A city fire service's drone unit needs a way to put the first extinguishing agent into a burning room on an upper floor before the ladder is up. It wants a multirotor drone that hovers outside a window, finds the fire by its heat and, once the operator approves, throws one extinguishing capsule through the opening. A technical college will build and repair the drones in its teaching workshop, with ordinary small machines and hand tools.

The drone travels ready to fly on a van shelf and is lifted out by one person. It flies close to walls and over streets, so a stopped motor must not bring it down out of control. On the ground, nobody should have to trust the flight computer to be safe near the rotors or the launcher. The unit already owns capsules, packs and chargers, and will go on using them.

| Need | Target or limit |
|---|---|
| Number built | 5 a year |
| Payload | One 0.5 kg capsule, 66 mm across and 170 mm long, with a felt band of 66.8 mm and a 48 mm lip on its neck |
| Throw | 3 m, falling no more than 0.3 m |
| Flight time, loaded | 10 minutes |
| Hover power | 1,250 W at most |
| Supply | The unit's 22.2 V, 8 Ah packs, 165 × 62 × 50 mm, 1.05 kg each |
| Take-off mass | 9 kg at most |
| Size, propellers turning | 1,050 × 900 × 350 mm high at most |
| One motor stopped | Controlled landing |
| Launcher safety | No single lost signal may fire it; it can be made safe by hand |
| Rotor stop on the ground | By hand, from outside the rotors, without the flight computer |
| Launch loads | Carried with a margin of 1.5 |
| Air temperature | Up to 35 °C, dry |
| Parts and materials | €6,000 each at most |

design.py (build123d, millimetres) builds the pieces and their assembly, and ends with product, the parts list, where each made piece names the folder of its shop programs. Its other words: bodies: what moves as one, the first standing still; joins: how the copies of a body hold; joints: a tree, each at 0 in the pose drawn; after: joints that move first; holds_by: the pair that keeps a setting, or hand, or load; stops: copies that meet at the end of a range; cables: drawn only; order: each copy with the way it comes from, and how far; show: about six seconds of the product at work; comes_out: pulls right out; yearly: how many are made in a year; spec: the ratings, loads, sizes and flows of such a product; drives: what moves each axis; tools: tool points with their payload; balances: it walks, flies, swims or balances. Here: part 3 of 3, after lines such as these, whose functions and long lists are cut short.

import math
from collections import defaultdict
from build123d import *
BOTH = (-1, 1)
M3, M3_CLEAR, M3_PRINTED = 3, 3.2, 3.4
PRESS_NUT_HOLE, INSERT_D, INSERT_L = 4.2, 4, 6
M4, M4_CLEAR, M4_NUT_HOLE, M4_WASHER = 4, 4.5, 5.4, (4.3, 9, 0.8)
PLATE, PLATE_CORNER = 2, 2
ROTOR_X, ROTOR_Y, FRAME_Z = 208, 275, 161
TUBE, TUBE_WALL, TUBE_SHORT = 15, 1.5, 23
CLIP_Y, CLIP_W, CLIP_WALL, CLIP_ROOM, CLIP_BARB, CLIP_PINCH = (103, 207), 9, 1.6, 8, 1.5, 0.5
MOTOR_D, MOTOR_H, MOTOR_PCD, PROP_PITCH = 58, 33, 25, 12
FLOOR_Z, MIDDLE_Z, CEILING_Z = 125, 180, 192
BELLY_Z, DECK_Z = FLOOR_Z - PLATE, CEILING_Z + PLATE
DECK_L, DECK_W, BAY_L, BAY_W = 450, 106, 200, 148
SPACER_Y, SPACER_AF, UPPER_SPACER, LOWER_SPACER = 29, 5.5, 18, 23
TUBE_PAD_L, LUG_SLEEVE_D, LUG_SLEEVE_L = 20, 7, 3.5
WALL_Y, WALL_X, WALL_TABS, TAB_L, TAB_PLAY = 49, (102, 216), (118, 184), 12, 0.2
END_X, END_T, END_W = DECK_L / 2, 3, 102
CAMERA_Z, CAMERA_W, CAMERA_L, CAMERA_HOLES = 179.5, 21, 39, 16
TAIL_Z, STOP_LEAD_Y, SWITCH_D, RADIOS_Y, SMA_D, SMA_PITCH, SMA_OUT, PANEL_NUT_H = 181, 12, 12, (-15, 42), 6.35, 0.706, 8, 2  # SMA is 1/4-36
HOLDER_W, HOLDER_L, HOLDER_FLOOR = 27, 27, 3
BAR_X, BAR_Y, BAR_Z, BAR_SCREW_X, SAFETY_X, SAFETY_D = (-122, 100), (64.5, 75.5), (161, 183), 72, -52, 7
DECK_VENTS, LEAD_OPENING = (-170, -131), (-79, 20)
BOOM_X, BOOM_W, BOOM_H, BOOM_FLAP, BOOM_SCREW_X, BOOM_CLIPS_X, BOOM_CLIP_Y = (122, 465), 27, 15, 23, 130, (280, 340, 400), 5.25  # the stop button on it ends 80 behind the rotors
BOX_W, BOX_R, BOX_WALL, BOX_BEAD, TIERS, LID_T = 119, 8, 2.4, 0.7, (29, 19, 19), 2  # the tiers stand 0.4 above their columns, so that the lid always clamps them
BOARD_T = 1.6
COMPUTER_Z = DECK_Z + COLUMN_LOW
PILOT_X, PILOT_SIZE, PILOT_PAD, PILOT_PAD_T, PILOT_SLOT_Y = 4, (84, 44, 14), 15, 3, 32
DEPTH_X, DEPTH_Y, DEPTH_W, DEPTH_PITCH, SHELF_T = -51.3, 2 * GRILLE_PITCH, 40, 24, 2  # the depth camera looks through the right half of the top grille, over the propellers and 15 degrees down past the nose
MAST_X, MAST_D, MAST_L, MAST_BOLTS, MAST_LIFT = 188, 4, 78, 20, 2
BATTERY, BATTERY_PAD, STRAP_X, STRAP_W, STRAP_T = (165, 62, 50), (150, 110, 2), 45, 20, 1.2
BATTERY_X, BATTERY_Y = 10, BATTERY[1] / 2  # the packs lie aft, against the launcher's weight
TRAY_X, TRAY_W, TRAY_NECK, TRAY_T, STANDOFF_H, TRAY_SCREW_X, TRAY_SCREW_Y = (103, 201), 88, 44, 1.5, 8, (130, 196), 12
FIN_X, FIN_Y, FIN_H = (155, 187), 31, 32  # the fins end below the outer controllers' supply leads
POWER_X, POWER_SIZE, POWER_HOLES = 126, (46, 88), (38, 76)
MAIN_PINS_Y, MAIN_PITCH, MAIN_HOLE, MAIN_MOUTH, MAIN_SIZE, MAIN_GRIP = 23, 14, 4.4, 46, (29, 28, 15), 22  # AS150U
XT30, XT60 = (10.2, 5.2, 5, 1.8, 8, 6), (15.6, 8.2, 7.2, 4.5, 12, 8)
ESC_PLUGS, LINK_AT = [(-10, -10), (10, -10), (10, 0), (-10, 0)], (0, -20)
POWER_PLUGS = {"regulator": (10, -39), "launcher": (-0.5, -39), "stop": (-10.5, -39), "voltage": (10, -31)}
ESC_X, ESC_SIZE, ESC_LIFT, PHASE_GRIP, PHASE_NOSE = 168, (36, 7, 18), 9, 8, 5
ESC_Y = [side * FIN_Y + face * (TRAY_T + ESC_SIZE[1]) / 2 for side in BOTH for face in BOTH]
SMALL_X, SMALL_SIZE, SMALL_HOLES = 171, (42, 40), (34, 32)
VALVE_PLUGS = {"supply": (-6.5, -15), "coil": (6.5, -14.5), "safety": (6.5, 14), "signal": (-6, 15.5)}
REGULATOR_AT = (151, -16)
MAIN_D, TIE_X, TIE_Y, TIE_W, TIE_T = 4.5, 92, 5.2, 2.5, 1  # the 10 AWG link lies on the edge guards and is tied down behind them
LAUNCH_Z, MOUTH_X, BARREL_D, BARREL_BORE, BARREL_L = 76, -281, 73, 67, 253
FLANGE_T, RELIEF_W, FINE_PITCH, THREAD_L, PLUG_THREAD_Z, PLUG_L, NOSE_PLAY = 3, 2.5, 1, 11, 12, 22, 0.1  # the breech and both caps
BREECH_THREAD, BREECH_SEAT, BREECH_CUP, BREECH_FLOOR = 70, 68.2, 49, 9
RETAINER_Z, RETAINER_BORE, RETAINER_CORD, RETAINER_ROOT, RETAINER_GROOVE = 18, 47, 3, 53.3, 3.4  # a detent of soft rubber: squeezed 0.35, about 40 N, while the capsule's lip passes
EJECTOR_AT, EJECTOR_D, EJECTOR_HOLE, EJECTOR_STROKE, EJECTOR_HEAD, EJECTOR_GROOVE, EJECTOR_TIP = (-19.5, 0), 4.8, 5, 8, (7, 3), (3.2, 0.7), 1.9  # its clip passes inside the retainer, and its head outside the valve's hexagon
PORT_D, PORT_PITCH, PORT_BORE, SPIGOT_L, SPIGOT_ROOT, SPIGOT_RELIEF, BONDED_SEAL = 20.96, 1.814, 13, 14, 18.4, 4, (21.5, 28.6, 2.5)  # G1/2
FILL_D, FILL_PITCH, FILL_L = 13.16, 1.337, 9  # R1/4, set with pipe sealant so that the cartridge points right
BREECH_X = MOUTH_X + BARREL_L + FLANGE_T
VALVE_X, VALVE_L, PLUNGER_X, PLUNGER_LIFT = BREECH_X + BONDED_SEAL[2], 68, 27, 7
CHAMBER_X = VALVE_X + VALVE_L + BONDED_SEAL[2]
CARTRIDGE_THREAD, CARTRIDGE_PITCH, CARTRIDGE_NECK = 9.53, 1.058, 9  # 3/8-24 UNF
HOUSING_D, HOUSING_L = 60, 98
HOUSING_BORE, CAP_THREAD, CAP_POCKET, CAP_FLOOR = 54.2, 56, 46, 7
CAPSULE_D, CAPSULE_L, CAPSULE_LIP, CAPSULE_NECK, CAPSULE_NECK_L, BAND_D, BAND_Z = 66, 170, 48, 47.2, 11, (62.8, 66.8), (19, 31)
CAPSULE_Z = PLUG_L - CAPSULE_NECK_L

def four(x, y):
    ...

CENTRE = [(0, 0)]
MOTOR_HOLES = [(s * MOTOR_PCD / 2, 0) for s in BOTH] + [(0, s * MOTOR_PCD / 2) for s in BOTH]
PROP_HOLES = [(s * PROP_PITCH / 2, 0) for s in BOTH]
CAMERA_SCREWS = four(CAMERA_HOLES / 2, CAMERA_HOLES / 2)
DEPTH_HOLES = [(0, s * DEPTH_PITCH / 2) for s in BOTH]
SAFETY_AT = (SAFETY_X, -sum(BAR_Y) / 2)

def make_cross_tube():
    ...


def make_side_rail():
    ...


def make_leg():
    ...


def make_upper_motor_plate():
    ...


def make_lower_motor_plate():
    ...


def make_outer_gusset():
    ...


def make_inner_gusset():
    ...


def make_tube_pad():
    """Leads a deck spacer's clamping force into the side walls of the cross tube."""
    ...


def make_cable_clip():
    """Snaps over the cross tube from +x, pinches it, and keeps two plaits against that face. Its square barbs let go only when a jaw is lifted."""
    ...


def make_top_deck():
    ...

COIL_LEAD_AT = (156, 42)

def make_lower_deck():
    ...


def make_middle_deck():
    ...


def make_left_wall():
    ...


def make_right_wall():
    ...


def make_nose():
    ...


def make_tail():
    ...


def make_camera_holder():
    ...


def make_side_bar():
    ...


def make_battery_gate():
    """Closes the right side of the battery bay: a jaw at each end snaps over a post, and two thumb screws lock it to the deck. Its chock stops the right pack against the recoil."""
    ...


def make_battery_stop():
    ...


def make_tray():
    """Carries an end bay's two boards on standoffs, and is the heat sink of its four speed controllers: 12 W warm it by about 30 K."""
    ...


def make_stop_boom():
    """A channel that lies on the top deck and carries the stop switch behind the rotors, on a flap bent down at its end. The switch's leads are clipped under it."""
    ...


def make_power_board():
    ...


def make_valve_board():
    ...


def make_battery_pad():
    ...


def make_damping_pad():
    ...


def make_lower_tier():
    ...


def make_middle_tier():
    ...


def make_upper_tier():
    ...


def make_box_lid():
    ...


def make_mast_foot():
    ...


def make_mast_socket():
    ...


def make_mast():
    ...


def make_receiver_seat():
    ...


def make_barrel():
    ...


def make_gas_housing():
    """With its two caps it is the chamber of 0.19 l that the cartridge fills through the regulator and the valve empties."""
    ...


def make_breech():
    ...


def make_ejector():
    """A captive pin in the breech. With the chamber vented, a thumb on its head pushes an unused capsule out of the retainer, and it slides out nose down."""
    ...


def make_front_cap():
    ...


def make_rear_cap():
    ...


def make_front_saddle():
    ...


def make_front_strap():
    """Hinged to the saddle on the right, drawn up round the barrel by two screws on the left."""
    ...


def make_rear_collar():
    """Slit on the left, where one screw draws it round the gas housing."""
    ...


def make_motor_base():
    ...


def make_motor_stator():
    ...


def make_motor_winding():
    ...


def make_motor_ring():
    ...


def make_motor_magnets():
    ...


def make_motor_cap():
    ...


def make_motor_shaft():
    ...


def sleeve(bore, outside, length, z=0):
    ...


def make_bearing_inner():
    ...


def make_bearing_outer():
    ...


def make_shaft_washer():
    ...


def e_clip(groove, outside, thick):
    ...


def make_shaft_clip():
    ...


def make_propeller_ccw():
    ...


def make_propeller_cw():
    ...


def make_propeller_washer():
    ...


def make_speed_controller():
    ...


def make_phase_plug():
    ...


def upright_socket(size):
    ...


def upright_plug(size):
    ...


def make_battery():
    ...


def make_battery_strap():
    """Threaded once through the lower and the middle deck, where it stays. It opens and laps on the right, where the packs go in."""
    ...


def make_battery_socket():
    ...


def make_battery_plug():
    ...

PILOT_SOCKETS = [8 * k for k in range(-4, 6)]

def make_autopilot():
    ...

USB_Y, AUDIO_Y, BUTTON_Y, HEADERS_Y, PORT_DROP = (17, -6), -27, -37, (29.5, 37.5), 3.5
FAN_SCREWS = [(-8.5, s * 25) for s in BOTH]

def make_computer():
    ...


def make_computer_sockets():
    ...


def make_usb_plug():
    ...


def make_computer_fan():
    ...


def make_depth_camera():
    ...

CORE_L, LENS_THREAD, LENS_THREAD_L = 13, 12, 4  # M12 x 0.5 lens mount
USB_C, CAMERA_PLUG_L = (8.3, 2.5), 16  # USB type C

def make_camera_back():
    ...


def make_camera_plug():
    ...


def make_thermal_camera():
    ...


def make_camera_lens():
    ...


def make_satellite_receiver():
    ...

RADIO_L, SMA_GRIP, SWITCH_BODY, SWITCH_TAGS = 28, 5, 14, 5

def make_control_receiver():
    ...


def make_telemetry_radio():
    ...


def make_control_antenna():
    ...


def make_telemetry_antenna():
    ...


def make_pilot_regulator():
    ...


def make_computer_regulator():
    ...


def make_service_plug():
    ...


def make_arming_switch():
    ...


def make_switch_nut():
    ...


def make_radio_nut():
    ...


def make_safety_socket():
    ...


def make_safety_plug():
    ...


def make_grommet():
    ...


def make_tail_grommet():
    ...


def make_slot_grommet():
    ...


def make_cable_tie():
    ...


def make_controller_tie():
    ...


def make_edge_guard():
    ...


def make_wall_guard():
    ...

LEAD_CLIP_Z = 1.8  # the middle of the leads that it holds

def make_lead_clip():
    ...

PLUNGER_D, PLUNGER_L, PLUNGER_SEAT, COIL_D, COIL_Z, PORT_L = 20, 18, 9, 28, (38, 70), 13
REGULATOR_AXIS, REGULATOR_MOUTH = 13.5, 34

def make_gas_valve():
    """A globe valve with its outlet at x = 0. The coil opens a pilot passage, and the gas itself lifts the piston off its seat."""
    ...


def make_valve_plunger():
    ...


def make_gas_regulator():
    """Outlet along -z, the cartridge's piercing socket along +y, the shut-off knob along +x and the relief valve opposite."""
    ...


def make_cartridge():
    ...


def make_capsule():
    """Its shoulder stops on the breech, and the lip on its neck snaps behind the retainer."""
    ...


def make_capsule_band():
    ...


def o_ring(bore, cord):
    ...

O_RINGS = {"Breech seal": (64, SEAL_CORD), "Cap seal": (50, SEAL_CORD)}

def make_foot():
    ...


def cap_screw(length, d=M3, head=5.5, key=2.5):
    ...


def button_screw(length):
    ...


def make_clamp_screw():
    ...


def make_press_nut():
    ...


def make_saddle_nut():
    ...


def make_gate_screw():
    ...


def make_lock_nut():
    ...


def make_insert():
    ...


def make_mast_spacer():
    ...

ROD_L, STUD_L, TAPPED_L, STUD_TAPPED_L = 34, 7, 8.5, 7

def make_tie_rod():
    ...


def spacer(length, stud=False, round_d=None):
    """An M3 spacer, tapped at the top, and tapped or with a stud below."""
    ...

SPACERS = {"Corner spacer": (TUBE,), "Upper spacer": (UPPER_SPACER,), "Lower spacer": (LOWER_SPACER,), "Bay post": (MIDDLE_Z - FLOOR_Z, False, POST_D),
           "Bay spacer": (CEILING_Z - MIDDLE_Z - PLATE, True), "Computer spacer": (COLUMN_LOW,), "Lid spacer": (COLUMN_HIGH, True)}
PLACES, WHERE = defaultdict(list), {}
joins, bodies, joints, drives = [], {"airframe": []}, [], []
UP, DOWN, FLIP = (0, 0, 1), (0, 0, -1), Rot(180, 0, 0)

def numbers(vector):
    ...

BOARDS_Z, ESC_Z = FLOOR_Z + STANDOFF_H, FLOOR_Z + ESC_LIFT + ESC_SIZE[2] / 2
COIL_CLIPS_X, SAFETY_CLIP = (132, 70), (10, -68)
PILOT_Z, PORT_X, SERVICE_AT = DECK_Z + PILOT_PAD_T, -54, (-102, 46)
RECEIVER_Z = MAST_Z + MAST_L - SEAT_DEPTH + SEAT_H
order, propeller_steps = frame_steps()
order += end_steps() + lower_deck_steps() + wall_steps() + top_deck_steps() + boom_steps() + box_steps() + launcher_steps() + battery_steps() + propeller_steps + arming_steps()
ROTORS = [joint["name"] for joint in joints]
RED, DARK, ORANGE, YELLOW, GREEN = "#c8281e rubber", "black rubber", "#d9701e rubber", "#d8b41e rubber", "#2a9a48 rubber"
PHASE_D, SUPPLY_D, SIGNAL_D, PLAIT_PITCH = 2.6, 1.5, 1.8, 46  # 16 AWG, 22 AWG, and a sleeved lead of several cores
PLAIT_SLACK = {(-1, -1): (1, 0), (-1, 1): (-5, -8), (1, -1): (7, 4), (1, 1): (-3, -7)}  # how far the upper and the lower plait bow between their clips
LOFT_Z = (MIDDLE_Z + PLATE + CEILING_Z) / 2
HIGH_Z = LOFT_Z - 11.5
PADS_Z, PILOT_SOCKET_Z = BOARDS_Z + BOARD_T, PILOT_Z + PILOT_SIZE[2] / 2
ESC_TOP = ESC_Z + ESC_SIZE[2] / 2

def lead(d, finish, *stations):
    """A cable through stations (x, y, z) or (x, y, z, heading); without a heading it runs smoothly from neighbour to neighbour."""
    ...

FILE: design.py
def plait(end, side, up):
    """A motor's three phases: from their plug round the gusset, along the cross tube, between the motor plates and back into the motor's foot."""
    run_x, z = ROTOR_X + TUBE / 2 + CLIP_ROOM / 2, FRAME_Z + up * 3.6
    slack = PLAIT_SLACK[end, side][up < 0]
    if up > 0:
        esc_y, bends = ESC_Y[3], [(-7, 38, -17.5), (2, 45, -15), (10, 55, -13), (16, 67, -9), (16.5, 86, 0)]
    else:
        esc_y, bends = ESC_Y[2], [(-8, 30.5, -20), (-1.5, 41.5, -23), (10, 55, -23), (16, 67, -20), (15, 86, -10.5)]
    way = [(ESC_X + ESC_SIZE[0] / 2 + PHASE_GRIP, esc_y, ESC_Z)] + [(ROTOR_X + a, y, FRAME_Z + c) for a, y, c in bends]
    way += [(run_x, CLIP_Y[0] - 3, z), (run_x, CLIP_Y[0] + 6, z), (run_x, 130, z + 0.6 * slack), (run_x, 155, z + slack), (run_x, 180, z + 0.6 * slack),
            (run_x, CLIP_Y[1] - 5, z), (run_x, CLIP_Y[1] + 8, z), (run_x, 240, z)]
    loop = [(17.5, -14, 3.6), (19, 0, 3.6), (15, 15, 3.6), (6, 28.5, 3.6), (-5, 34, 5.2), (-15, 30, 8.3), (-17, 20, 10.4), (-11.7, 11.7, 11)]
    way += [(ROTOR_X + a, ROTOR_Y + b, FRAME_Z + up * c) for a, b, c in loop]
    path = Edge.make_spline([Vector(end * x, side * y, h) for x, y, h in way])
    count = round(path.length / PLAIT_PITCH * 8)
    strands = [[], [], []]
    for k in range(count + 1):
        at, along, gone = path @ (k / count), path % (k / count), path.length * k / count
        flat = Vector(UP).cross(along).normalized()
        fanned = min(max((gone - path.length + 72) / 34, 0), 1)
        for n, strand in enumerate(strands):
            phase = 2 * math.pi * (gone / PLAIT_PITCH + n / 3)
            braided = along.cross(flat) * 2.2 * math.sin(phase) + flat * 1.3 * math.sin(2 * phase)
            strand.append(tuple(at + braided * (1 - fanned) + flat * (n - 1) * PHASE_D * fanned))
    return [lead(PHASE_D, DARK, *strand) for strand in strands]


def arch(d, finish, a, b, top):
    """From one upright terminal to another."""
    return lead(d, finish, (*a, UP), ((a[0] + b[0]) / 2, (a[1] + b[1]) / 2, top, (b[0] - a[0], b[1] - a[1], 0)), (*b, DOWN))


def to_pilot(end, lane, socket):
    """From an end bay along a lane under the top deck, and up through its slot into one of the autopilot's side sockets."""
    side, x, edge = math.copysign(1, lane), PILOT_SOCKETS[socket], PILOT_SIZE[1] / 2
    inward = (-end, 0, 0)
    return [(end * (BAY_L / 2 + 4), lane, LOFT_Z, inward), (x + end * 7, lane, LOFT_Z, inward), (x, side * max(abs(lane) + 7, edge), LOFT_Z, (0, side, 0)),
            (x, side * PILOT_SLOT_Y, (LOFT_Z + PILOT_SOCKET_Z) / 2, UP), (x, side * edge, PILOT_SOCKET_Z, (0, -side, 0))]


def power_plug(end, name, pole=0):
    x, y = POWER_PLUGS[name]
    return end * POWER_X + x + pole, y, PADS_Z


def valve_plug(name, pole=0):
    x, y = VALVE_PLUGS[name]
    return SMALL_X + x + pole, y, PADS_Z


def pack_lead(end, pole, colour):
    """Rises from the pack, passes the wall's guard and arches into the plug from above, with slack to pull that 25 mm."""
    x, y, z = BATTERY[0] / 2 + 4.5 + end * BATTERY_X, end * (BATTERY_Y - 14) - 3 * pole, 169 + 2.5 * pole
    return lead(MAIN_D, colour, (end * x, y, FLOOR_Z + BATTERY_PAD[2] + 22, UP), (end * x, WALL_Y - 5, z, (0, 1, 0)), (end * (WALL_X[0] + 8), MAIN_MOUTH + 12, z, (end, 0.2, 0)),
                (end * (POWER_X + 2 + 3 * pole), MAIN_MOUTH + MAIN_GRIP - 7, PADS_Z + MAIN_SIZE[2], DOWN))


def from_button(pair, row):
    """A pair of stop leads in one sleeve, from the switch through the clips under the boom and the tail's grommet. row is -1 for the rear power board and 1 for the front one."""
    forward, y, z = (-1, 0, 0), SPACER_Y + row * BOOM_CLIP_Y + 0.8 * pair, DECK_Z - LEAD_CLIP_Z
    return [(BOOM_X[1] - TRAY_T - SWITCH_BODY - SWITCH_TAGS, SPACER_Y + 2 * pair, TAIL_Z + 3 * row, forward),
            (BOOM_CLIPS_X[-1] + 4, y, z, forward), (BOOM_CLIPS_X[0] - 4, y, z, forward),
            (END_X - END_T / 2, STOP_LEAD_Y + 0.8 * pair, TAIL_Z + row, forward), (END_X - 22, STOP_LEAD_Y + 2 * pair, TAIL_Z + 3 * row, forward)]


def power_leads():
    leads = []
    for pole, colour in ((-1, DARK), (1, RED)):
        for end in BOTH:
            leads.append(pack_lead(end, pole, colour))
            leads += [arch(PHASE_D, colour, (end * (POWER_X + u) + pole * XT30[2] / 2, v, PADS_Z + sum(XT30[4:])), (end * (ESC_X - 12) + pole * 2.5, y, ESC_TOP), ESC_TOP + 14 + abs(y) / 5)
                      for (u, v), y in zip(ESC_PLUGS, ESC_Y)]
        x, y, z, plug_top = pole * XT60[2] / 2, pole * 2.4, MIDDLE_Z + PLATE + STRAP_T + MAIN_D / 2, PADS_Z + sum(XT60[4:])
        leads.append(lead(MAIN_D, colour, (x - POWER_X, LINK_AT[1], plug_top, UP), (-BAY_L / 2, y, z, (1, 0, 0)), (BAY_L / 2, y, z, (1, 0, 0)), (x + POWER_X, LINK_AT[1], plug_top, DOWN)))
        regulator_top = BOARDS_Z + 12
        leads += [arch(SUPPLY_D, colour, power_plug(-1, "regulator", pole), (-SMALL_X + pole, -9, regulator_top), HIGH_Z),
                  arch(SUPPLY_D, colour, power_plug(1, "launcher", pole), valve_plug("supply", pole), HIGH_Z - 12)]
        y = -PILOT_SLOT_Y + pole
        leads.append(lead(SUPPLY_D, colour, (-SMALL_X, 9 + pole, regulator_top, UP), (-146, -14 + pole, HIGH_Z + 2), (-100, y, LOFT_Z, (1, 0, 0)), (-48, y, LOFT_Z, (1, 0, 0)),
                          (-39, y, PILOT_Z, UP), (-39, y, COMPUTER_Z, UP)))
        leads.append(lead(1, colour, (-31, pole, COMPUTER_Z + 10, (-1, 0, 0)), (-39, pole, COMPUTER_Z + BOARD_T, DOWN)))
        x, y, z = REGULATOR_AT[0] + 14, REGULATOR_AT[1] + pole, CEILING_Z - 4
        leads.append(lead(SUPPLY_D, colour, (*power_plug(1, "regulator", pole), UP), (x - 12, y - 24, HIGH_Z + 6, (1, 0, 0.2)), (x + 16 + pole, y - 12, z - 2, (0, 1, 0)), (x, y, z, (-1, 0, 0))))
        leads.append(lead(SUPPLY_D, colour, (REGULATOR_AT[0] - 14, pole - 15, z, (-1, 0, 0)), *to_pilot(1, pole - 15, 8 + (pole < 0))))
        lane, z = pole - 42, LOFT_Z - 2.5  # one pole of the stop switch to each power board, by two pairs of leads with a plug each
        leads += [lead(SUPPLY_D, ORANGE, *from_button(pole, -1), (140, pole - 30, HIGH_Z), (*power_plug(1, "stop", 2.5 * pole), DOWN)),
                  lead(SUPPLY_D, ORANGE, *from_button(pole, 1), (150, pole - 22, HIGH_Z + 5), (104, lane, z, (-1, 0, 0)), (-104, lane, z, (-1, 0, 0)), (*power_plug(-1, "stop", 2.5 * pole), DOWN))]
    return leads


def signal_leads():
    leads = []
    for end, side in four(1, 1):
        for y, lane, socket, colour in ((ESC_Y[2], 7, 4 if end < 0 else 5, ORANGE), (ESC_Y[3], 9.2, 3 if end < 0 else 6, YELLOW if end < 0 else GREEN)):
            leads.append(lead(SIGNAL_D, colour, (end * (ESC_X + 6), side * y, ESC_TOP, UP), (end * (ESC_X - 6), side * (y + 3), HIGH_Z - 2),
                              (end * 135, side * y * 0.8, HIGH_Z + 2), *to_pilot(end, side * lane, socket)))
    for y, lane, socket in zip(RADIOS_Y, (11.4, 13.6), (7, 8)):
        leads.append(lead(SIGNAL_D, ORANGE, (END_X - END_T - RADIO_L, y, TAIL_Z + 5, (-1, 0, 0)), (170, lane, LOFT_Z, (-1, 0, 0)), *to_pilot(1, lane, socket)))
    for y, colour in ((-2, RED), (2, YELLOW)):  # the service plug's leads go in through the arch
        leads.append(lead(SUPPLY_D, colour, (SERVICE_AT[0] + 7, SERVICE_AT[1] + y, DECK_Z + 2.5, (1, 0, 0)), (-76, 31 + 2 * y, DECK_Z + 6 + y), (-BOX_W / 2, 27 + 2 * y, DECK_Z + 7 + y / 2, (1, 0, 0)),
                          (PILOT_X - PILOT_SIZE[0] / 2, 14 + y, PILOT_SOCKET_Z, (1, 0, 0))))
    for end, lane, socket in ((-1, -11.4, 2), (1, 15.8, 9)):  # each pack's voltage, to compare them before the start and for the low-battery landing
        leads.append(lead(SIGNAL_D, RED, (*power_plug(end, "voltage"), UP), (end * POWER_X + 10 + 2 * end, lane - 12, HIGH_Z), *to_pilot(end, lane, socket)))
    leads.append(lead(SIGNAL_D, ORANGE, (*valve_plug("signal"), UP), (155, 4, HIGH_Z), (128, -5, LOFT_Z - 4), *to_pilot(1, -11.4, 7)))
    x, y = LEAD_OPENING[0], USB_Y[0]
    leads.append(lead(3, DARK, (CAMERA_PLUG_L - END_X - HOLDER_FLOOR, 0, CAMERA_Z, (1, 0, 0)), (-130, y, CAMERA_Z + 1, (1, 0, 0)), (-105, y, LOFT_Z - 1, (1, 0, 0)), (x - 12, y, LOFT_Z - 1, (1, 0, 0)),
                      (x, y - 2, DECK_Z + 2, (0.2, -0.4, 1)), (x + 7, y - 8, DECK_Z + 19), (PORT_X - 10, y, COMPUTER_Z - PORT_DROP - 3, (0.3, 0.5, 1))))
    leads.append(lead(3, DARK, (MAST_X + 25, 1.5, RECEIVER_Z + 4.5, (1, 0, -0.5)), (MAST_X + 34.5, 0, DECK_Z + 86), (MAST_X + 26, 0.5, DECK_Z + 67), (MAST_X, 4.5, DECK_Z + 34),  # the compass's lead
                      (MAST_X - 21, 4, DECK_Z + 21), (137, 4, DECK_Z + 15), (112, 6, DECK_Z + 18), (80, 8, DECK_Z + 13), (PILOT_X + PILOT_SIZE[0] / 2, 8, PILOT_SOCKET_Z, (-1, 0, 0))))
    leads.append(lead(3, DARK, (DEPTH_X + 5.5, DEPTH_Y + 8, COMPUTER_Z + 17, (1, 0, 0)), (-32, 34, COMPUTER_Z + BOARD_T, DOWN)))
    leads.append(lead(SIGNAL_D, YELLOW, (30, 0, PILOT_Z + PILOT_SIZE[2], UP), (38, 0, COMPUTER_Z, UP)))
    leads.append(lead(4, DARK, (MAST_X + 24.5, -2.5, RECEIVER_Z + 3.5, (1, 0, -0.7)), (MAST_X + 32, -3, DECK_Z + 86), (MAST_X + 23, -3.5, DECK_Z + 67), (MAST_X, -5.5, DECK_Z + 40),
                      (MAST_X - 20, -6, DECK_Z + 26), (137, -4, DECK_Z + 11), (104, 0, DECK_Z + 6), (72, 0, DECK_Z + 8), (PILOT_X + PILOT_SIZE[0] / 2, 0, PILOT_SOCKET_Z, (-1, 0, 0))))
    return leads


def launcher_leads():
    leads = []
    (hole_x, hole_y), (plug_x, plug_y), forward = COIL_LEAD_AT, SAFETY_AT, (-1, 0, 0)
    for pole, colour in ((-1, DARK), (1, RED)):
        y, z = hole_y + 0.8 * pole, BELLY_Z - LEAD_CLIP_Z
        leads.append(lead(SUPPLY_D, colour, (*valve_plug("coil", pole), UP), (170 + pole, 8, HIGH_Z - 2), (160 + pole, FIN_Y, HIGH_Z - 2), (hole_x, y, ESC_TOP, DOWN), (hole_x, y, BELLY_Z - 1, DOWN),
                          (hole_x - 8, y, BELLY_Z - 7, forward), (COIL_CLIPS_X[0] + 4, y, z, forward), (COIL_CLIPS_X[1] - 4, y, z, forward),
                          (VALVE_X + VALVE_L / 2, sum(COIL_Z) / 2 + pole, LAUNCH_Z + COIL_D / 2, DOWN)))
        y, lane, z = plug_y + 0.8 * pole, SAFETY_CLIP[1] + 0.8 * pole, MIDDLE_Z + PLATE + LEAD_CLIP_Z
        leads.append(lead(SUPPLY_D, YELLOW, (*valve_plug("safety", 2 * pole), UP), (150, -18 + pole, HIGH_Z + 1), (100, -46 + pole, LOFT_Z, (-1, -0.4, 0)), (45, lane, LOFT_Z + 1, forward),
                          (SAFETY_CLIP[0], lane, z, forward), (plug_x + 6, y, LOFT_Z + 1, forward), (plug_x, y, BAR_Z[1], DOWN), (plug_x, y, BAR_Z[0] + 12, DOWN)))
    return leads


# Supply rails
#   22.2 V packs: two of 8 Ah, each through an AS150U plug (70 A steady, 140 A peak) to its power board: 28 A each in hover, 100 A peak.
#     Like all flight packs they have no fuse or cut-out, which would drop the aircraft. The autopilot reads each pack's voltage, and the currents from the controllers.
#     Each power board divides its pack's voltage by 11 for the autopilot's 3.3 V inputs.
#   22.2 V drive bus: behind the four-transistor main switch of each power board. A plugged 10 AWG link joins the boards here, so the packs are apart until the bus is switched on.
#   22.2 V regulators: ahead of the main switch, each alone on a 5 A fuse; the computer's in front, the autopilot's behind.
#   22.2 V launcher: from the rear drive bus through a 2 A fuse of its own, and a 1 A fuse and a blocking diode on the valve board.
#   15 V, 4 A, held down to empty packs at 19.8 V: the computer, which gives 5 V to its fan and to the thermal and the depth camera.
#   5 V, 3 A: the autopilot, and through its sockets the control receiver, the telemetry radio and the satellite receiver.
# Drives and inputs
#   Each motor (7 A in hover, 25 A peak with this propeller): its own 45 A controller, commanded by the autopilot, with an XT30 supply plug and an MR30 plug for the three
#     plaited phases (both 15 A steady, 30 A peak). No brake or encoder: the controller reads the winding voltage.
#   Valve coil (0.5 A): in series with the approval transistor, the red safety plug and the release transistor. It is shut without supply, plug or either signal,
#     and the autopilot checks both transistors, with the drive bus on, before the plug goes in.
#   Stop: the latching switch on the boom shorts the gates of both main switches, which cuts all eight controllers and the launcher without the autopilot.
#     Two pairs of leads run to each main switch, so that one break does not defeat it. In flight the radio's motor cut, which takes the controllers' pulses off, is the second way.
#   Computer: a serial lead to the autopilot, and a USB lead to each camera.
# The leads end in keyed plugs, of a different kind for each job in a bay. Only the power and USB plugs are drawn
# The leads to the stop switch, cameras, radios, receiver and signal inputs have several cores, with supply and return, in one sleeve
cables = [wire for end, side in four(1, 1) for up in BOTH for wire in plait(end, side, up)] + power_leads() + signal_leads() + launcher_leads()


# ---------------------------------------------------------------- assembly
def copies(piece, part):
    return [at * part for at in PLACES[piece]]


if __name__ == "__main__":
    assembly = Compound(children=[
        *copies("Cross tube", make_cross_tube()),  # Cross tube
        *copies("Side rail", make_side_rail()),  # Side rail
        *copies("Leg", make_leg()),  # Leg
        *copies("Upper motor plate", make_upper_motor_plate()),  # Upper motor plate
        *copies("Lower motor plate", make_lower_motor_plate()),  # Lower motor plate

        *copies("Outer gusset", make_outer_gusset()),  # Outer gusset
        *copies("Inner gusset", make_inner_gusset()),  # Inner gusset
        *copies("Top deck", make_top_deck()),  # Top deck
        *copies("Middle deck", make_middle_deck()),  # Middle deck
        *copies("Lower deck", make_lower_deck()),  # Lower deck
        *copies("Left wall", make_left_wall()),  # Left wall
        *copies("Right wall", make_right_wall()),  # Right wall
        *copies("Mast foot", make_mast_foot()),  # Mast foot
        *copies("Tube pad", make_tube_pad()),  # Tube pad
        *copies("Nose", make_nose()),  # Nose
        *copies("Tail", make_tail()),  # Tail
        *copies("Camera holder", make_camera_holder()),  # Camera holder
        *copies("Cable clip", make_cable_clip()),  # Cable clip
        *copies("Side bar", make_side_bar()),  # Side bar
        *copies("Battery gate", make_battery_gate()),  # Battery gate
        *copies("Battery stop", make_battery_stop()),  # Battery stop
        *copies("Tray", make_tray()),  # Tray
        *copies("Stop boom", make_stop_boom()),  # Stop boom
        *copies("Lower tier", make_lower_tier()),  # Lower tier
        *copies("Middle tier", make_middle_tier()),  # Middle tier
        *copies("Upper tier", make_upper_tier()),  # Upper tier
        *copies("Box lid", make_box_lid()),  # Box lid
        *copies("Receiver seat", make_receiver_seat()),  # Receiver seat
        *copies("Front saddle", make_front_saddle()),  # Front saddle
        *copies("Front strap", make_front_strap()),  # Front strap
        *copies("Rear collar", make_rear_collar()),  # Rear collar
        *copies("Barrel", make_barrel()),  # Barrel
        *copies("Breech", make_breech()),  # Breech
        *copies("Gas housing", make_gas_housing()),  # Gas housing
        *copies("Front cap", make_front_cap()),  # Front cap
        *copies("Rear cap", make_rear_cap()),  # Rear cap
        *copies("Ejector", make_ejector()),  # Ejector
        *copies("Mast", make_mast()),  # Mast
        *copies("Mast socket", make_mast_socket()),  # Mast socket
        *copies("Power board", make_power_board()),  # Power board
        *copies("Valve board", make_valve_board()),  # Valve board
        *copies("Battery pad", make_battery_pad()),  # Battery pad
        *copies("Damping pad", make_damping_pad()),  # Damping pad
        *copies("Motor base", make_motor_base()),  # Motor base
        *copies("Motor stator", make_motor_stator()),  # Motor stator
        *copies("Motor winding", make_motor_winding()),  # Motor winding
        *copies("Motor magnets", make_motor_magnets()),  # Motor magnets
        *copies("Motor ring", make_motor_ring()),  # Motor ring
        *copies("Motor cap", make_motor_cap()),  # Motor cap
        *copies("Motor shaft", make_motor_shaft()),  # Motor shaft
        *copies("Bearing outer", make_bearing_outer()),  # Bearing outer
        *copies("Bearing inner", make_bearing_inner()),  # Bearing inner
        *copies("Shaft washer", make_shaft_washer()),  # Shaft washer
        *copies("Shaft clip", make_shaft_clip()),  # Shaft clip
        *copies("Propeller CW", make_propeller_cw()),  # Propeller CW
        *copies("Propeller CCW", make_propeller_ccw()),  # Propeller CCW
        *copies("Propeller washer", make_propeller_washer()),  # Propeller washer
        *copies("Speed controller", make_speed_controller()),  # Speed controller
        *copies("Battery", make_battery()),  # Battery
        *copies("Battery strap", make_battery_strap()),  # Battery strap
        *copies("Battery socket", make_battery_socket()),  # Battery socket
        *copies("Battery plug", make_battery_plug()),  # Battery plug
        *copies("Link socket", upright_socket(XT60)),  # Link socket
        *copies("Link plug", upright_plug(XT60)),  # Link plug
        *copies("Supply socket", upright_socket(XT30)),  # Supply socket
        *copies("Supply plug", upright_plug(XT30)),  # Supply plug
        *copies("Phase plug", make_phase_plug()),  # Phase plug
        *copies("Autopilot", make_autopilot()),  # Autopilot
        *copies("Computer", make_computer()),  # Computer
        *copies("Computer fan", make_computer_fan()),  # Computer fan
        *copies("Computer sockets", make_computer_sockets()),  # Computer sockets
        *copies("USB plug", make_usb_plug()),  # USB plug
        *copies("Depth camera", make_depth_camera()),  # Depth camera
        *copies("Camera back", make_camera_back()),  # Camera back
        *copies("Thermal camera", make_thermal_camera()),  # Thermal camera
        *copies("Camera lens", make_camera_lens()),  # Camera lens
        *copies("Camera plug", make_camera_plug()),  # Camera plug
        *copies("Satellite receiver", make_satellite_receiver()),  # Satellite receiver
        *copies("Control receiver", make_control_receiver()),  # Control receiver
        *copies("Telemetry radio", make_telemetry_radio()),  # Telemetry radio
        *copies("Control antenna", make_control_antenna()),  # Control antenna
        *copies("Telemetry antenna", make_telemetry_antenna()),  # Telemetry antenna
        *copies("Pilot regulator", make_pilot_regulator()),  # Pilot regulator
        *copies("Computer regulator", make_computer_regulator()),  # Computer regulator
        *copies("Service plug", make_service_plug()),  # Service plug
        *copies("Arming switch", make_arming_switch()),  # Arming switch
        *copies("Safety socket", make_safety_socket()),  # Safety socket
        *copies("Safety plug", make_safety_plug()),  # Safety plug
        *copies("Grommet", make_grommet()),  # Grommet
        *copies("Tail grommet", make_tail_grommet()),  # Tail grommet
        *copies("Slot grommet", make_slot_grommet()),  # Slot grommet
        *copies("Edge guard", make_edge_guard()),  # Edge guard
        *copies("Cable tie", make_cable_tie()),  # Cable tie
        *copies("Controller tie", make_controller_tie()),  # Controller tie
        *copies("Wall guard", make_wall_guard()),  # Wall guard
        *copies("Lead clip", make_lead_clip()),  # Lead clip
        *copies("Gas valve", make_gas_valve()),  # Gas valve
        *copies("Valve plunger", make_valve_plunger()),  # Valve plunger
        *copies("Gas regulator", make_gas_regulator()),  # Gas regulator
        *copies("Cartridge", make_cartridge()),  # Cartridge
        *copies("Capsule", make_capsule()),  # Capsule
        *copies("Capsule band", make_capsule_band()),  # Capsule band
        *copies("Port seal", sleeve(*BONDED_SEAL)),  # Port seal
        *copies("Cap seal", o_ring(*O_RINGS["Cap seal"])),  # Cap seal
        *copies("Breech seal", o_ring(*O_RINGS["Breech seal"])),  # Breech seal
        *copies("Capsule retainer", o_ring(RETAINER_BORE, RETAINER_CORD)),  # Capsule retainer
        *copies("Foot", make_foot()),  # Foot
        *copies("Mast spacer", make_mast_spacer()),  # Mast spacer
        *copies("Corner spacer", spacer(*SPACERS["Corner spacer"])),  # Corner spacer
        *copies("Upper spacer", spacer(*SPACERS["Upper spacer"])),  # Upper spacer
        *copies("Lower spacer", spacer(*SPACERS["Lower spacer"])),  # Lower spacer
        *copies("Bay post", spacer(*SPACERS["Bay post"])),  # Bay post
        *copies("Bay spacer", spacer(*SPACERS["Bay spacer"])),  # Bay spacer
        *copies("Computer spacer", spacer(*SPACERS["Computer spacer"])),  # Computer spacer
        *copies("Lid spacer", spacer(*SPACERS["Lid spacer"])),  # Lid spacer
        *copies("Frame bolt", cap_screw(25)),  # Frame bolt
        *copies("Hinge screw", cap_screw(20)),  # Hinge screw
        *copies("Clamp screw", make_clamp_screw()),  # Clamp screw
        *copies("Collar screw", cap_screw(16)),  # Collar screw
        *copies("Fan screw", cap_screw(6, 2, 3.8, 1.5)),  # Fan screw
        *copies("Lock nut", make_lock_nut()),  # Lock nut
        *copies("Switch nut", make_switch_nut()),  # Switch nut
        *copies("Deck screw", cap_screw(10)),  # Deck screw
        *copies("Camera screw", cap_screw(35, 2, 3.8, 1.5)),  # Camera screw
        *copies("Motor screw", button_screw(6)),  # Motor screw
        *copies("Short screw", button_screw(8)),  # Short screw
        *copies("Propeller screw", button_screw(10)),  # Propeller screw
        *copies("Saddle screw", button_screw(10)),  # Saddle screw
        *copies("Long screw", button_screw(12)),  # Long screw
        *copies("Tie rod", make_tie_rod()),  # Tie rod
        *copies("Press nut", make_press_nut()),  # Press nut
        *copies("Insert", make_insert()),  # Insert
        *copies("Post screw", cap_screw(8)),  # Post screw
        *copies("Tray screw", button_screw(6)),  # Tray screw
        *copies("Standoff", sleeve(M3, PRESS_NUT_HOLE, STANDOFF_H)),  # Standoff
        *copies("Lug sleeve", sleeve(M3_CLEAR, LUG_SLEEVE_D, LUG_SLEEVE_L)),  # Lug sleeve
        *copies("Saddle bolt", cap_screw(16, M4, 7, 3)),  # Saddle bolt
        *copies("Saddle washer", sleeve(*M4_WASHER)),  # Saddle washer
        *copies("Saddle nut", make_saddle_nut()),  # Saddle nut
        *copies("Gate screw", make_gate_screw()),  # Gate screw
        *copies("Radio nut", make_radio_nut()),  # Radio nut
        *copies("Ejector clip", e_clip(EJECTOR_GROOVE[0], 7, 0.6)),  # Ejector clip
    ])


# ---------------------------------------------------------------- product
def made(names, material, finish):
    return {name: {"folder": name.lower().replace(" ", "_"), "material": material, "finish": finish} for name in names}


def bought(name, grams, finish, material, **more):
    return {"bought": name, "grams": grams, "finish": finish, "material": material, **more}


def thread(male, d, pitch, start, end):
    """A thread between two points, or between two heights on the piece's z axis."""
    start, end = (list(p) if isinstance(p, tuple) else [0, 0, p] for p in (start, end))
    return {"male": male, "d": d, "pitch": pitch, "from": start, "to": end}


def tapped(points, start, end, d=M3, pitch=0.5):
    return [thread(False, d, pitch, (x, y, start), (x, y, end)) for x, y in points]


def bought_spacer(length, stud=False, round_d=None):
    threads = tapped(CENTRE, length, length - (STUD_TAPPED_L if stud else TAPPED_L)) + ([thread(True, M3, 0.5, 0, -STUD_L)] if stud else tapped(CENTRE, 0, TAPPED_L))
    name = f"aluminium {'round' if round_d else 'hexagon'} spacer M3 x {length:g}, {'male' if stud else 'female'}-female"
    return bought(name, round(0.06 * length, 1), "aluminium", ALUMINIUM, threads=threads)


ALUMINIUM, HARD_ALUMINIUM, STEEL, BLACK = "aluminium 6061-T6", "aluminium 7075-T6", "steel C45", "#141416 plastic"
PHENOLIC, CARBON = "phenolic laminate", "carbon fibre laminate"
MOTOR = "brushless outrunner motor 5208, 400 rpm/V, 22.2 V 800 W"
COMPUTER = "mini PC board 102 x 102, 15 V 25 W"
THERMAL = "thermal camera core 21 x 21 with lens and USB back, 5 V 1 W"
GAS_UNIT = "pilot-operated solenoid valve G1/2, 13 mm seat, 1 to 16 bar, normally closed, 24 V 12 W"  # with a vehicle coil, good from 17 to 30 V
CAPSULE = "extinguishing capsule 0.45 l with felt sealing band"
# A bought unit's material names only its case or its chief part
pieces = {
    **made(["Cross tube", "Side rail", "Leg"], "aluminium 6063-T6", "aluminium"),
    **made(["Upper motor plate", "Lower motor plate", "Outer gusset", "Inner gusset", "Top deck", "Middle deck", "Left wall", "Right wall", "Mast foot", "Tube pad"], PHENOLIC, "#1d1d1f plastic"),
    **made(["Lower deck"], CARBON, "#1d1d1f plastic"),
    **made(["Nose", "Tail", "Camera holder", "Cable clip", "Side bar", "Battery gate", "Lower tier", "Middle tier", "Upper tier", "Box lid", "Receiver seat",
            "Front saddle", "Front strap", "Rear collar", "Battery stop"], "PETG", BLACK),
    **made(["Barrel", "Breech", "Gas housing", "Front cap", "Rear cap"], ALUMINIUM, "aluminium"),
    **made(["Ejector"], "brass C360", "brass"),
    **made(["Tray", "Stop boom"], "aluminium 5052-H32", "#141416 anodised"),
    **made(["Mast"], HARD_ALUMINIUM, "#141416 anodised"),
    **made(["Mast socket"], ALUMINIUM, "#141416 anodised"),
    **made(["Power board", "Valve board"], "FR4", "green plastic"),
    **made(["Battery pad", "Damping pad"], "foam", "black foam"),
    "Motor base": bought(MOTOR, 15, "aluminium", ALUMINIUM, threads=tapped(MOTOR_HOLES, 0, 5.5)),
    "Motor stator": bought(MOTOR, 42, "steel", "electrical steel M270-35A"),
    "Motor winding": bought(MOTOR, 28, "copper", "copper"),
    "Motor magnets": bought(MOTOR, 15, "chrome", STEEL),
    "Motor ring": bought(MOTOR, 18, "#141416 paint", STEEL),
    "Motor cap": bought(MOTOR, 10, "#565c60 paint", ALUMINIUM, threads=tapped(PROP_HOLES, MOTOR_H, MOTOR_H - 6.5)),
    "Motor shaft": bought(MOTOR, 7, "steel", "stainless steel 420"),
    "Bearing outer": bought(MOTOR, 2.6, "steel", "bearing steel 100Cr6"),
    "Bearing inner": bought(MOTOR, 1.2, "steel", "bearing steel 100Cr6"),
    "Shaft washer": bought(MOTOR, 0.1, "brass", "brass C260"),
    "Shaft clip": bought(MOTOR, 0.3, "blackened steel", "spring steel"),
    "Propeller CW": bought("carbon propeller 15 x 5, clockwise", 21, "#2b2b2d plastic", CARBON),
    "Propeller CCW": bought("carbon propeller 15 x 5, anticlockwise", 21, "#2b2b2d plastic", CARBON),
    "Propeller washer": bought("propeller cover washer 19 x 1.5", 1, "aluminium", ALUMINIUM),
    "Speed controller": bought("brushless speed controller 6S 45 A with current telemetry and MR30 socket", 16, BLACK, "FR4"),
    "Battery": bought("lithium-polymer battery 6S 22.2 V 8000 mAh 25C with balance plug", 1050, "#1a1a1c plastic", "PVC"),
    "Battery strap": bought("hook-and-loop strap 20 x 400", 8, "black fabric", "fabric", flexible=True),
    "Battery socket": bought("AS150U angled board connector, 70 A steady, 140 A peak", 16, BLACK, "PA6"),
    "Battery plug": bought("AS150U anti-spark plug with angled outlet, 70 A steady, 140 A peak", 18, BLACK, "PA6"),
    "Link socket": bought("XT60 upright board connector, 30 A steady, 60 A peak", 3.5, "yellow plastic", "PA6"),
    "Link plug": bought("XT60 plug, 30 A steady, 60 A peak", 3.5, "yellow plastic", "PA6"),
    "Supply socket": bought("XT30 upright board connector, 15 A steady, 30 A peak", 1, "yellow plastic", "PA6"),
    "Supply plug": bought("XT30 plug, 15 A steady, 30 A peak", 1, "yellow plastic", "PA6"),
    "Phase plug": bought("MR30 plug, 3 pole, 15 A steady, 30 A peak", 1.5, "yellow plastic", "PA6"),
    "Autopilot": bought("autopilot with gyroscopes, accelerometers, barometer and pack voltage input, 5 V 2 W", 35, "dark grey plastic", "ABS"),
    "Computer": bought(COMPUTER, 140, "#14301f plastic", "FR4"),
    "Computer fan": bought("blower fan with heat sink, 5 V 1.5 W", 70, BLACK, ALUMINIUM, threads=tapped(FAN_SCREWS, 0, 6, 2, 0.4)),
    "Computer sockets": bought(COMPUTER, 6, "steel", "steel DC01"),
    "USB plug": bought("USB A angle plug", 4, BLACK, "PVC"),
    "Camera plug": bought("USB C plug", 2, BLACK, "PVC"),
    "Depth camera": bought("stereo depth camera module, USB 5 V 2 W", 30, BLACK, ALUMINIUM, threads=tapped(DEPTH_HOLES, 0, 7)),
    "Camera back": bought(THERMAL, 10, BLACK, ALUMINIUM),
    "Thermal camera": bought(THERMAL, 8, "aluminium", ALUMINIUM, threads=tapped(CAMERA_SCREWS, 0, 5, 2, 0.4) + tapped(CENTRE, CORE_L, CORE_L - LENS_THREAD_L - 1, LENS_THREAD, 0.5)),
    "Camera lens": bought(THERMAL, 7, BLACK, ALUMINIUM, threads=[thread(True, LENS_THREAD, 0.5, 0, -LENS_THREAD_L)]),
    "Satellite receiver": bought("satellite receiver with compass, 5 V 0.3 W", 32, BLACK, "ABS"),
    "Control receiver": bought("radio control receiver 2.4 GHz with SMA bulkhead, 5 V 0.5 W", 9, BLACK, "ABS", threads=[thread(True, SMA_D, SMA_PITCH, -END_T, SMA_OUT)]),
    "Telemetry radio": bought("telemetry radio 868 MHz with SMA bulkhead, 5 V 0.5 W", 12, BLACK, "ABS", threads=[thread(True, SMA_D, SMA_PITCH, -END_T, SMA_OUT)]),
    "Control antenna": bought("angled SMA antenna 2.4 GHz", 7, BLACK, "ABS", threads=tapped(CENTRE, SMA_OUT - SMA_GRIP, SMA_OUT, SMA_D, SMA_PITCH)),
    "Telemetry antenna": bought("angled SMA helical antenna 868 MHz", 8, BLACK, "ABS", threads=tapped(CENTRE, SMA_OUT - SMA_GRIP, SMA_OUT, SMA_D, SMA_PITCH)),
    "Radio nut": bought("SMA panel nut 1/4-36", 0.4, "brass", "brass C360", threads=tapped(CENTRE, 0, PANEL_NUT_H, SMA_D, SMA_PITCH)),
    "Pilot regulator": bought("step-down regulator 22.2 V to 5 V 3 A", 10, "red plastic", "FR4"),
    "Computer regulator": bought("step-down regulator 22.2 V to 15 V 4 A", 22, "dark grey plastic", "FR4"),
    "Service plug": bought("keyed service plug, 2 pole", 1, "white plastic", "PA6"),
    "Arming switch": bought("latching panel push switch M12, 2 pole, 30 V 1 A", 8, "red plastic", "PA6", threads=[thread(True, SWITCH_D, 0.75, -END_T, 4)]),
    "Switch nut": bought("panel nut M12 x 0.75", 1, "chrome", "brass C360", threads=tapped(CENTRE, 0, PANEL_NUT_H, SWITCH_D, 0.75)),
    "Safety socket": bought("coaxial socket 7 mm, 2 pole, 3 A", 2, BLACK, "PA6"),
    "Safety plug": bought("coaxial shorting plug, 3 A", 2, "#e0402a plastic", "PA6"),
    "Grommet": bought("rubber grommet 8 x 5", 0.3, "black rubber", "rubber"),
    "Tail grommet": bought("rubber grommet 8 x 5 for 3 mm sheet", 0.4, "black rubber", "rubber"),
    "Slot grommet": bought("rubber grommet strip for 2 mm sheet, cut to the slot", 1.3, "black rubber", "rubber"),
    "Edge guard": bought("rubber edge channel for 2 mm sheet, cut to length", 1.3, "black rubber", "rubber"),
    "Cable tie": bought("cable tie 2.5 x 100, cut short", 0.1, BLACK, "PA6", flexible=True),
    "Controller tie": bought("heat-stabilised cable tie 2.5 x 100", 0.2, BLACK, "PA6", flexible=True),
    "Wall guard": bought("rubber edge channel for 2 mm sheet, short length", 0.5, "black rubber", "rubber"),
    "Lead clip": bought("self-adhesive cable clip 10 x 10", 0.2, BLACK, "PA6"),
    "Gas valve": bought(GAS_UNIT, 330, "dark grey paint", ALUMINIUM, threads=[
        thread(False, PORT_D, PORT_PITCH, (0, 0, 0), (PORT_L, 0, 0)), thread(False, PORT_D, PORT_PITCH, (VALVE_L, 0, 0), (VALVE_L - PORT_L, 0, 0))]),
    "Valve plunger": bought(GAS_UNIT, 11, "steel", "stainless steel 430"),
    "Gas regulator": bought("CO2 cartridge regulator 3/8-24 to R1/4, preset 8 bar, with shut-off knob and 10 bar relief that also vents by hand", 70, "#141416 anodised", ALUMINIUM, threads=[
        thread(True, FILL_D, FILL_PITCH, 1, -FILL_L),
        thread(False, CARTRIDGE_THREAD, CARTRIDGE_PITCH, (0, REGULATOR_MOUTH, REGULATOR_AXIS), (0, REGULATOR_MOUTH - CARTRIDGE_NECK, REGULATOR_AXIS))]),
    "Cartridge": bought("CO2 cartridge 16 g, 3/8-24", 58, "zinc steel", STEEL, threads=[thread(True, CARTRIDGE_THREAD, CARTRIDGE_PITCH, CARTRIDGE_NECK + 2, 0)]),
    "Capsule": bought(CAPSULE, 500, "#1c1414 plastic", "PS", prop=True),
    "Capsule band": bought(CAPSULE, 1, "grey felt", "felt", prop=True),
    "Port seal": bought("bonded sealing washer G1/2, self-centring", 4, "zinc steel", "steel DC01"),
    **{name: {"bought": f"ORING {bore}x{cord}"} for name, (bore, cord) in O_RINGS.items()},
    "Capsule retainer": bought(f"O-ring {RETAINER_BORE} x {RETAINER_CORD}, EPDM 50 Shore A", 1.3, "black rubber", "rubber EPDM"),
    "Foot": bought("ribbed plug for square tube 15 x 1.5", 1.4, BLACK, "LDPE"),
    "Mast spacer": bought("plain spacer 3.2 x 6 x 2", 0.1, "aluminium", ALUMINIUM),
    "Lug sleeve": bought("knurled aluminium compression limiter 3.2 x 7 x 3.5", 0.3, "aluminium", ALUMINIUM),
    "Gate screw": bought("knurled thumb screw DIN 653 M3x8", 2.6, "blackened steel", STEEL, threads=[thread(True, M3, 0.5, 0, -8)]),
    **{name: bought_spacer(*sizes) for name, sizes in SPACERS.items()},
    # Every machine screw and tie rod has a nylon locking patch (DIN 267-28), which the standard names leave out
    "Frame bolt": {"bought": "ISO4762 M3x25", "finish": "stainless steel"},  # tightened to 0.6 N m, which the hollow tubes bear
    "Clamp screw": {"bought": "TAPPING 2.9x22", "finish": "stainless steel"},
    "Fan screw": {"bought": "ISO4762 M2x6"},
    "Hinge screw": {"bought": "ISO4762 M3x20", "finish": "stainless steel"},
    "Collar screw": {"bought": "ISO4762 M3x16", "finish": "stainless steel"},
    "Lock nut": {"bought": "ISO10511 M3", "finish": "stainless steel"},
    "Deck screw": {"bought": "ISO4762 M3x10", "finish": "stainless steel"},
    "Post screw": {"bought": "ISO4762 M3x8", "finish": "stainless steel"},
    "Tray screw": {"bought": "ISO7380 M3x6", "finish": "stainless steel"},
    "Camera screw": {"bought": "ISO4762 M2x35", "finish": "stainless steel"},
    "Motor screw": {"bought": "ISO7380 M3x6", "finish": "stainless steel"},
    "Short screw": {"bought": "ISO7380 M3x8", "finish": "stainless steel"},
    "Propeller screw": {"bought": "ISO7380 M3x10", "finish": "stainless steel"},
    "Saddle screw": {"bought": "ISO7380 M3x10", "finish": "stainless steel"},
    "Long screw": {"bought": "ISO7380 M3x12", "finish": "stainless steel"},
    "Tie rod": {"bought": f"ROD M3x{ROD_L}"},
    "Press nut": {"bought": "CLINCH M3"},  # the broaching kind for laminates, with a knurled shank
    "Saddle nut": {"bought": "CLINCH M4"},
    "Saddle bolt": {"bought": "ISO4762 M4x16", "finish": "stainless steel"},  # tightened to 0.5 N m, 13 MPa under the washer
    "Saddle washer": {"bought": "ISO7089 M4", "finish": "stainless steel"},
    "Standoff": {"bought": f"STANDOFF M3x{STANDOFF_H}"},
    "Ejector clip": {"bought": "DIN6799 3.2"},
    "Insert": {"bought": "INSERT M3x6"},  # knurled and set with heat; its join is named press
}
pieces["Cable clip"]["flexible"] = True
PLUG_THREAD, SPIGOT_THREAD = (PLUG_THREAD_Z, FLANGE_T + RELIEF_W), thread(True, PORT_D, PORT_PITCH, -SPIGOT_L, -SPIGOT_RELIEF)
pieces["Barrel"]["threads"] = [thread(False, BREECH_THREAD, FINE_PITCH, 0, THREAD_L)]
pieces["Breech"]["threads"] = [thread(True, BREECH_THREAD, FINE_PITCH, *PLUG_THREAD), SPIGOT_THREAD]
pieces["Gas housing"]["threads"] = [thread(False, CAP_THREAD, FINE_PITCH, 0, THREAD_L), thread(False, CAP_THREAD, FINE_PITCH, HOUSING_L, HOUSING_L - THREAD_L)]
pieces["Front cap"]["threads"] = [thread(True, CAP_THREAD, FINE_PITCH, *PLUG_THREAD), SPIGOT_THREAD]
pieces["Rear cap"]["threads"] = [thread(True, CAP_THREAD, FINE_PITCH, *PLUG_THREAD), thread(False, FILL_D, FILL_PITCH, 0, FILL_L)]


def flying(turns, seconds, **launcher):
    return {"move": {**dict.fromkeys(ROTORS, 360 * turns), **launcher}, "seconds": seconds, "steady": True}


product = {
    "name": "Coaxial eight-rotor firefighting drone",
    "yearly": 5,
    "pieces": pieces,
    "bodies": {**bodies, "plunger": ["Valve plunger-1"], "capsule": ["Capsule-1", "Capsule band-1"], "ejector": ["Ejector-1", "Ejector clip-1"]},
    "joins": joins,  # glue is epoxy on the mast and the safety socket, thermal tape under the speed controllers and mounting tape elsewhere; press on a plug is its contacts' spring grip
    "joints": joints + [
        {"name": "valve", "type": "slide", "on": "airframe", "moves": "plunger", "at": [VALVE_X + PLUNGER_X, PLUNGER_SEAT, LAUNCH_Z], "axis": [0, 1, 0], "range": [0, PLUNGER_LIFT]},
        {"name": "capsule", "type": "slide", "on": "airframe", "moves": "capsule", "at": [BREECH_X - CAPSULE_Z, 0, LAUNCH_Z], "axis": [-1, 0, 0], "range": [0, BARREL_L + 40],
         "comes_out": True, "holds_by": ["Capsule retainer-1", "Capsule-1"]},
        {"name": "ejector", "type": "slide", "on": "airframe", "moves": "ejector", "at": numbers(WHERE["Ejector-1"].position), "axis": [-1, 0, 0], "range": [0, EJECTOR_STROKE],
         "after": {"capsule": EJECTOR_STROKE}, "holds_by": "hand"}],
    "stops": [{"joint": "valve", "at": at, "between": ["Valve plunger-1", "Gas valve-1"]} for at in (0, PLUNGER_LIFT)] + [
        {"joint": "capsule", "at": 0, "between": ["Capsule-1", "Breech-1"]},
        {"joint": "ejector", "at": 0, "between": ["Ejector clip-1", "Breech-1"]}, {"joint": "ejector", "at": EJECTOR_STROKE, "between": ["Ejector-1", "Breech-1"]}],
    # The valve's piston is lifted in 10 ms by the gas on its 20 mm face, at 8 and at 10 bar; the 13 mm seat holds it with 106 and 133 N.
    "drives": drives + [{"joint": "valve", "by": ["Gas valve-1", "Valve plunger-1"], "rated": 250, "peak": 310, "speed": 700, "brake": False}],
    "tools": [{"on": "Barrel-1", "at": [BREECH_X - CAPSULE_Z - CAPSULE_L / 2, 0, LAUNCH_Z], "payload_kg": 0.5}],
    "balances": True,  # in flight; on the ground it stands on its six legs
    "cables": cables,
    "order": order,
    "show": [flying(1, 1.2), flying(4, 1.6), flying(4.5, 0.25, valve=PLUNGER_LIFT), flying(6.5, 1, capsule=BARREL_L + 40), flying(7, 0.25, valve=0), flying(10, 1.7)],
    # The chamber's 8 bar give 2.2 bar behind the capsule, which leaves after 25 ms at about 14 m/s and drops 0.2 m in 3 m. It is fired in flight, where the aircraft's
    # own mass takes the recoil: 0.8 kN at its peak, listed with a margin of 1.5.
    "spec": {"grams": 7900, "volts": 22.2, "watts": 1250, "run_hours": 0.17,
             "loads": [{"on": "Motor base-1", "newtons": 28, "way": UP}, {"on": "Motor base-2", "newtons": 28, "way": UP}, {"in": "Barrel-1", "bar": 10}, {"in": "Gas housing-1", "bar": 10},
                       {"on": "Breech-1", "newtons": 1200, "way": [1, 0, 0], "at": [BREECH_X - BREECH_FLOOR, 0, LAUNCH_Z]}],
             "flows": [{"of": "carbon dioxide", "bar": 10, "in": [CHAMBER_X + HOUSING_L / 2, 0, LAUNCH_Z], "out": [BREECH_X - BREECH_FLOOR + 2, 0, LAUNCH_Z],
                        "open": {"valve": PLUNGER_LIFT}, "shut": {"valve": 0}, "bore": 12}]},
}
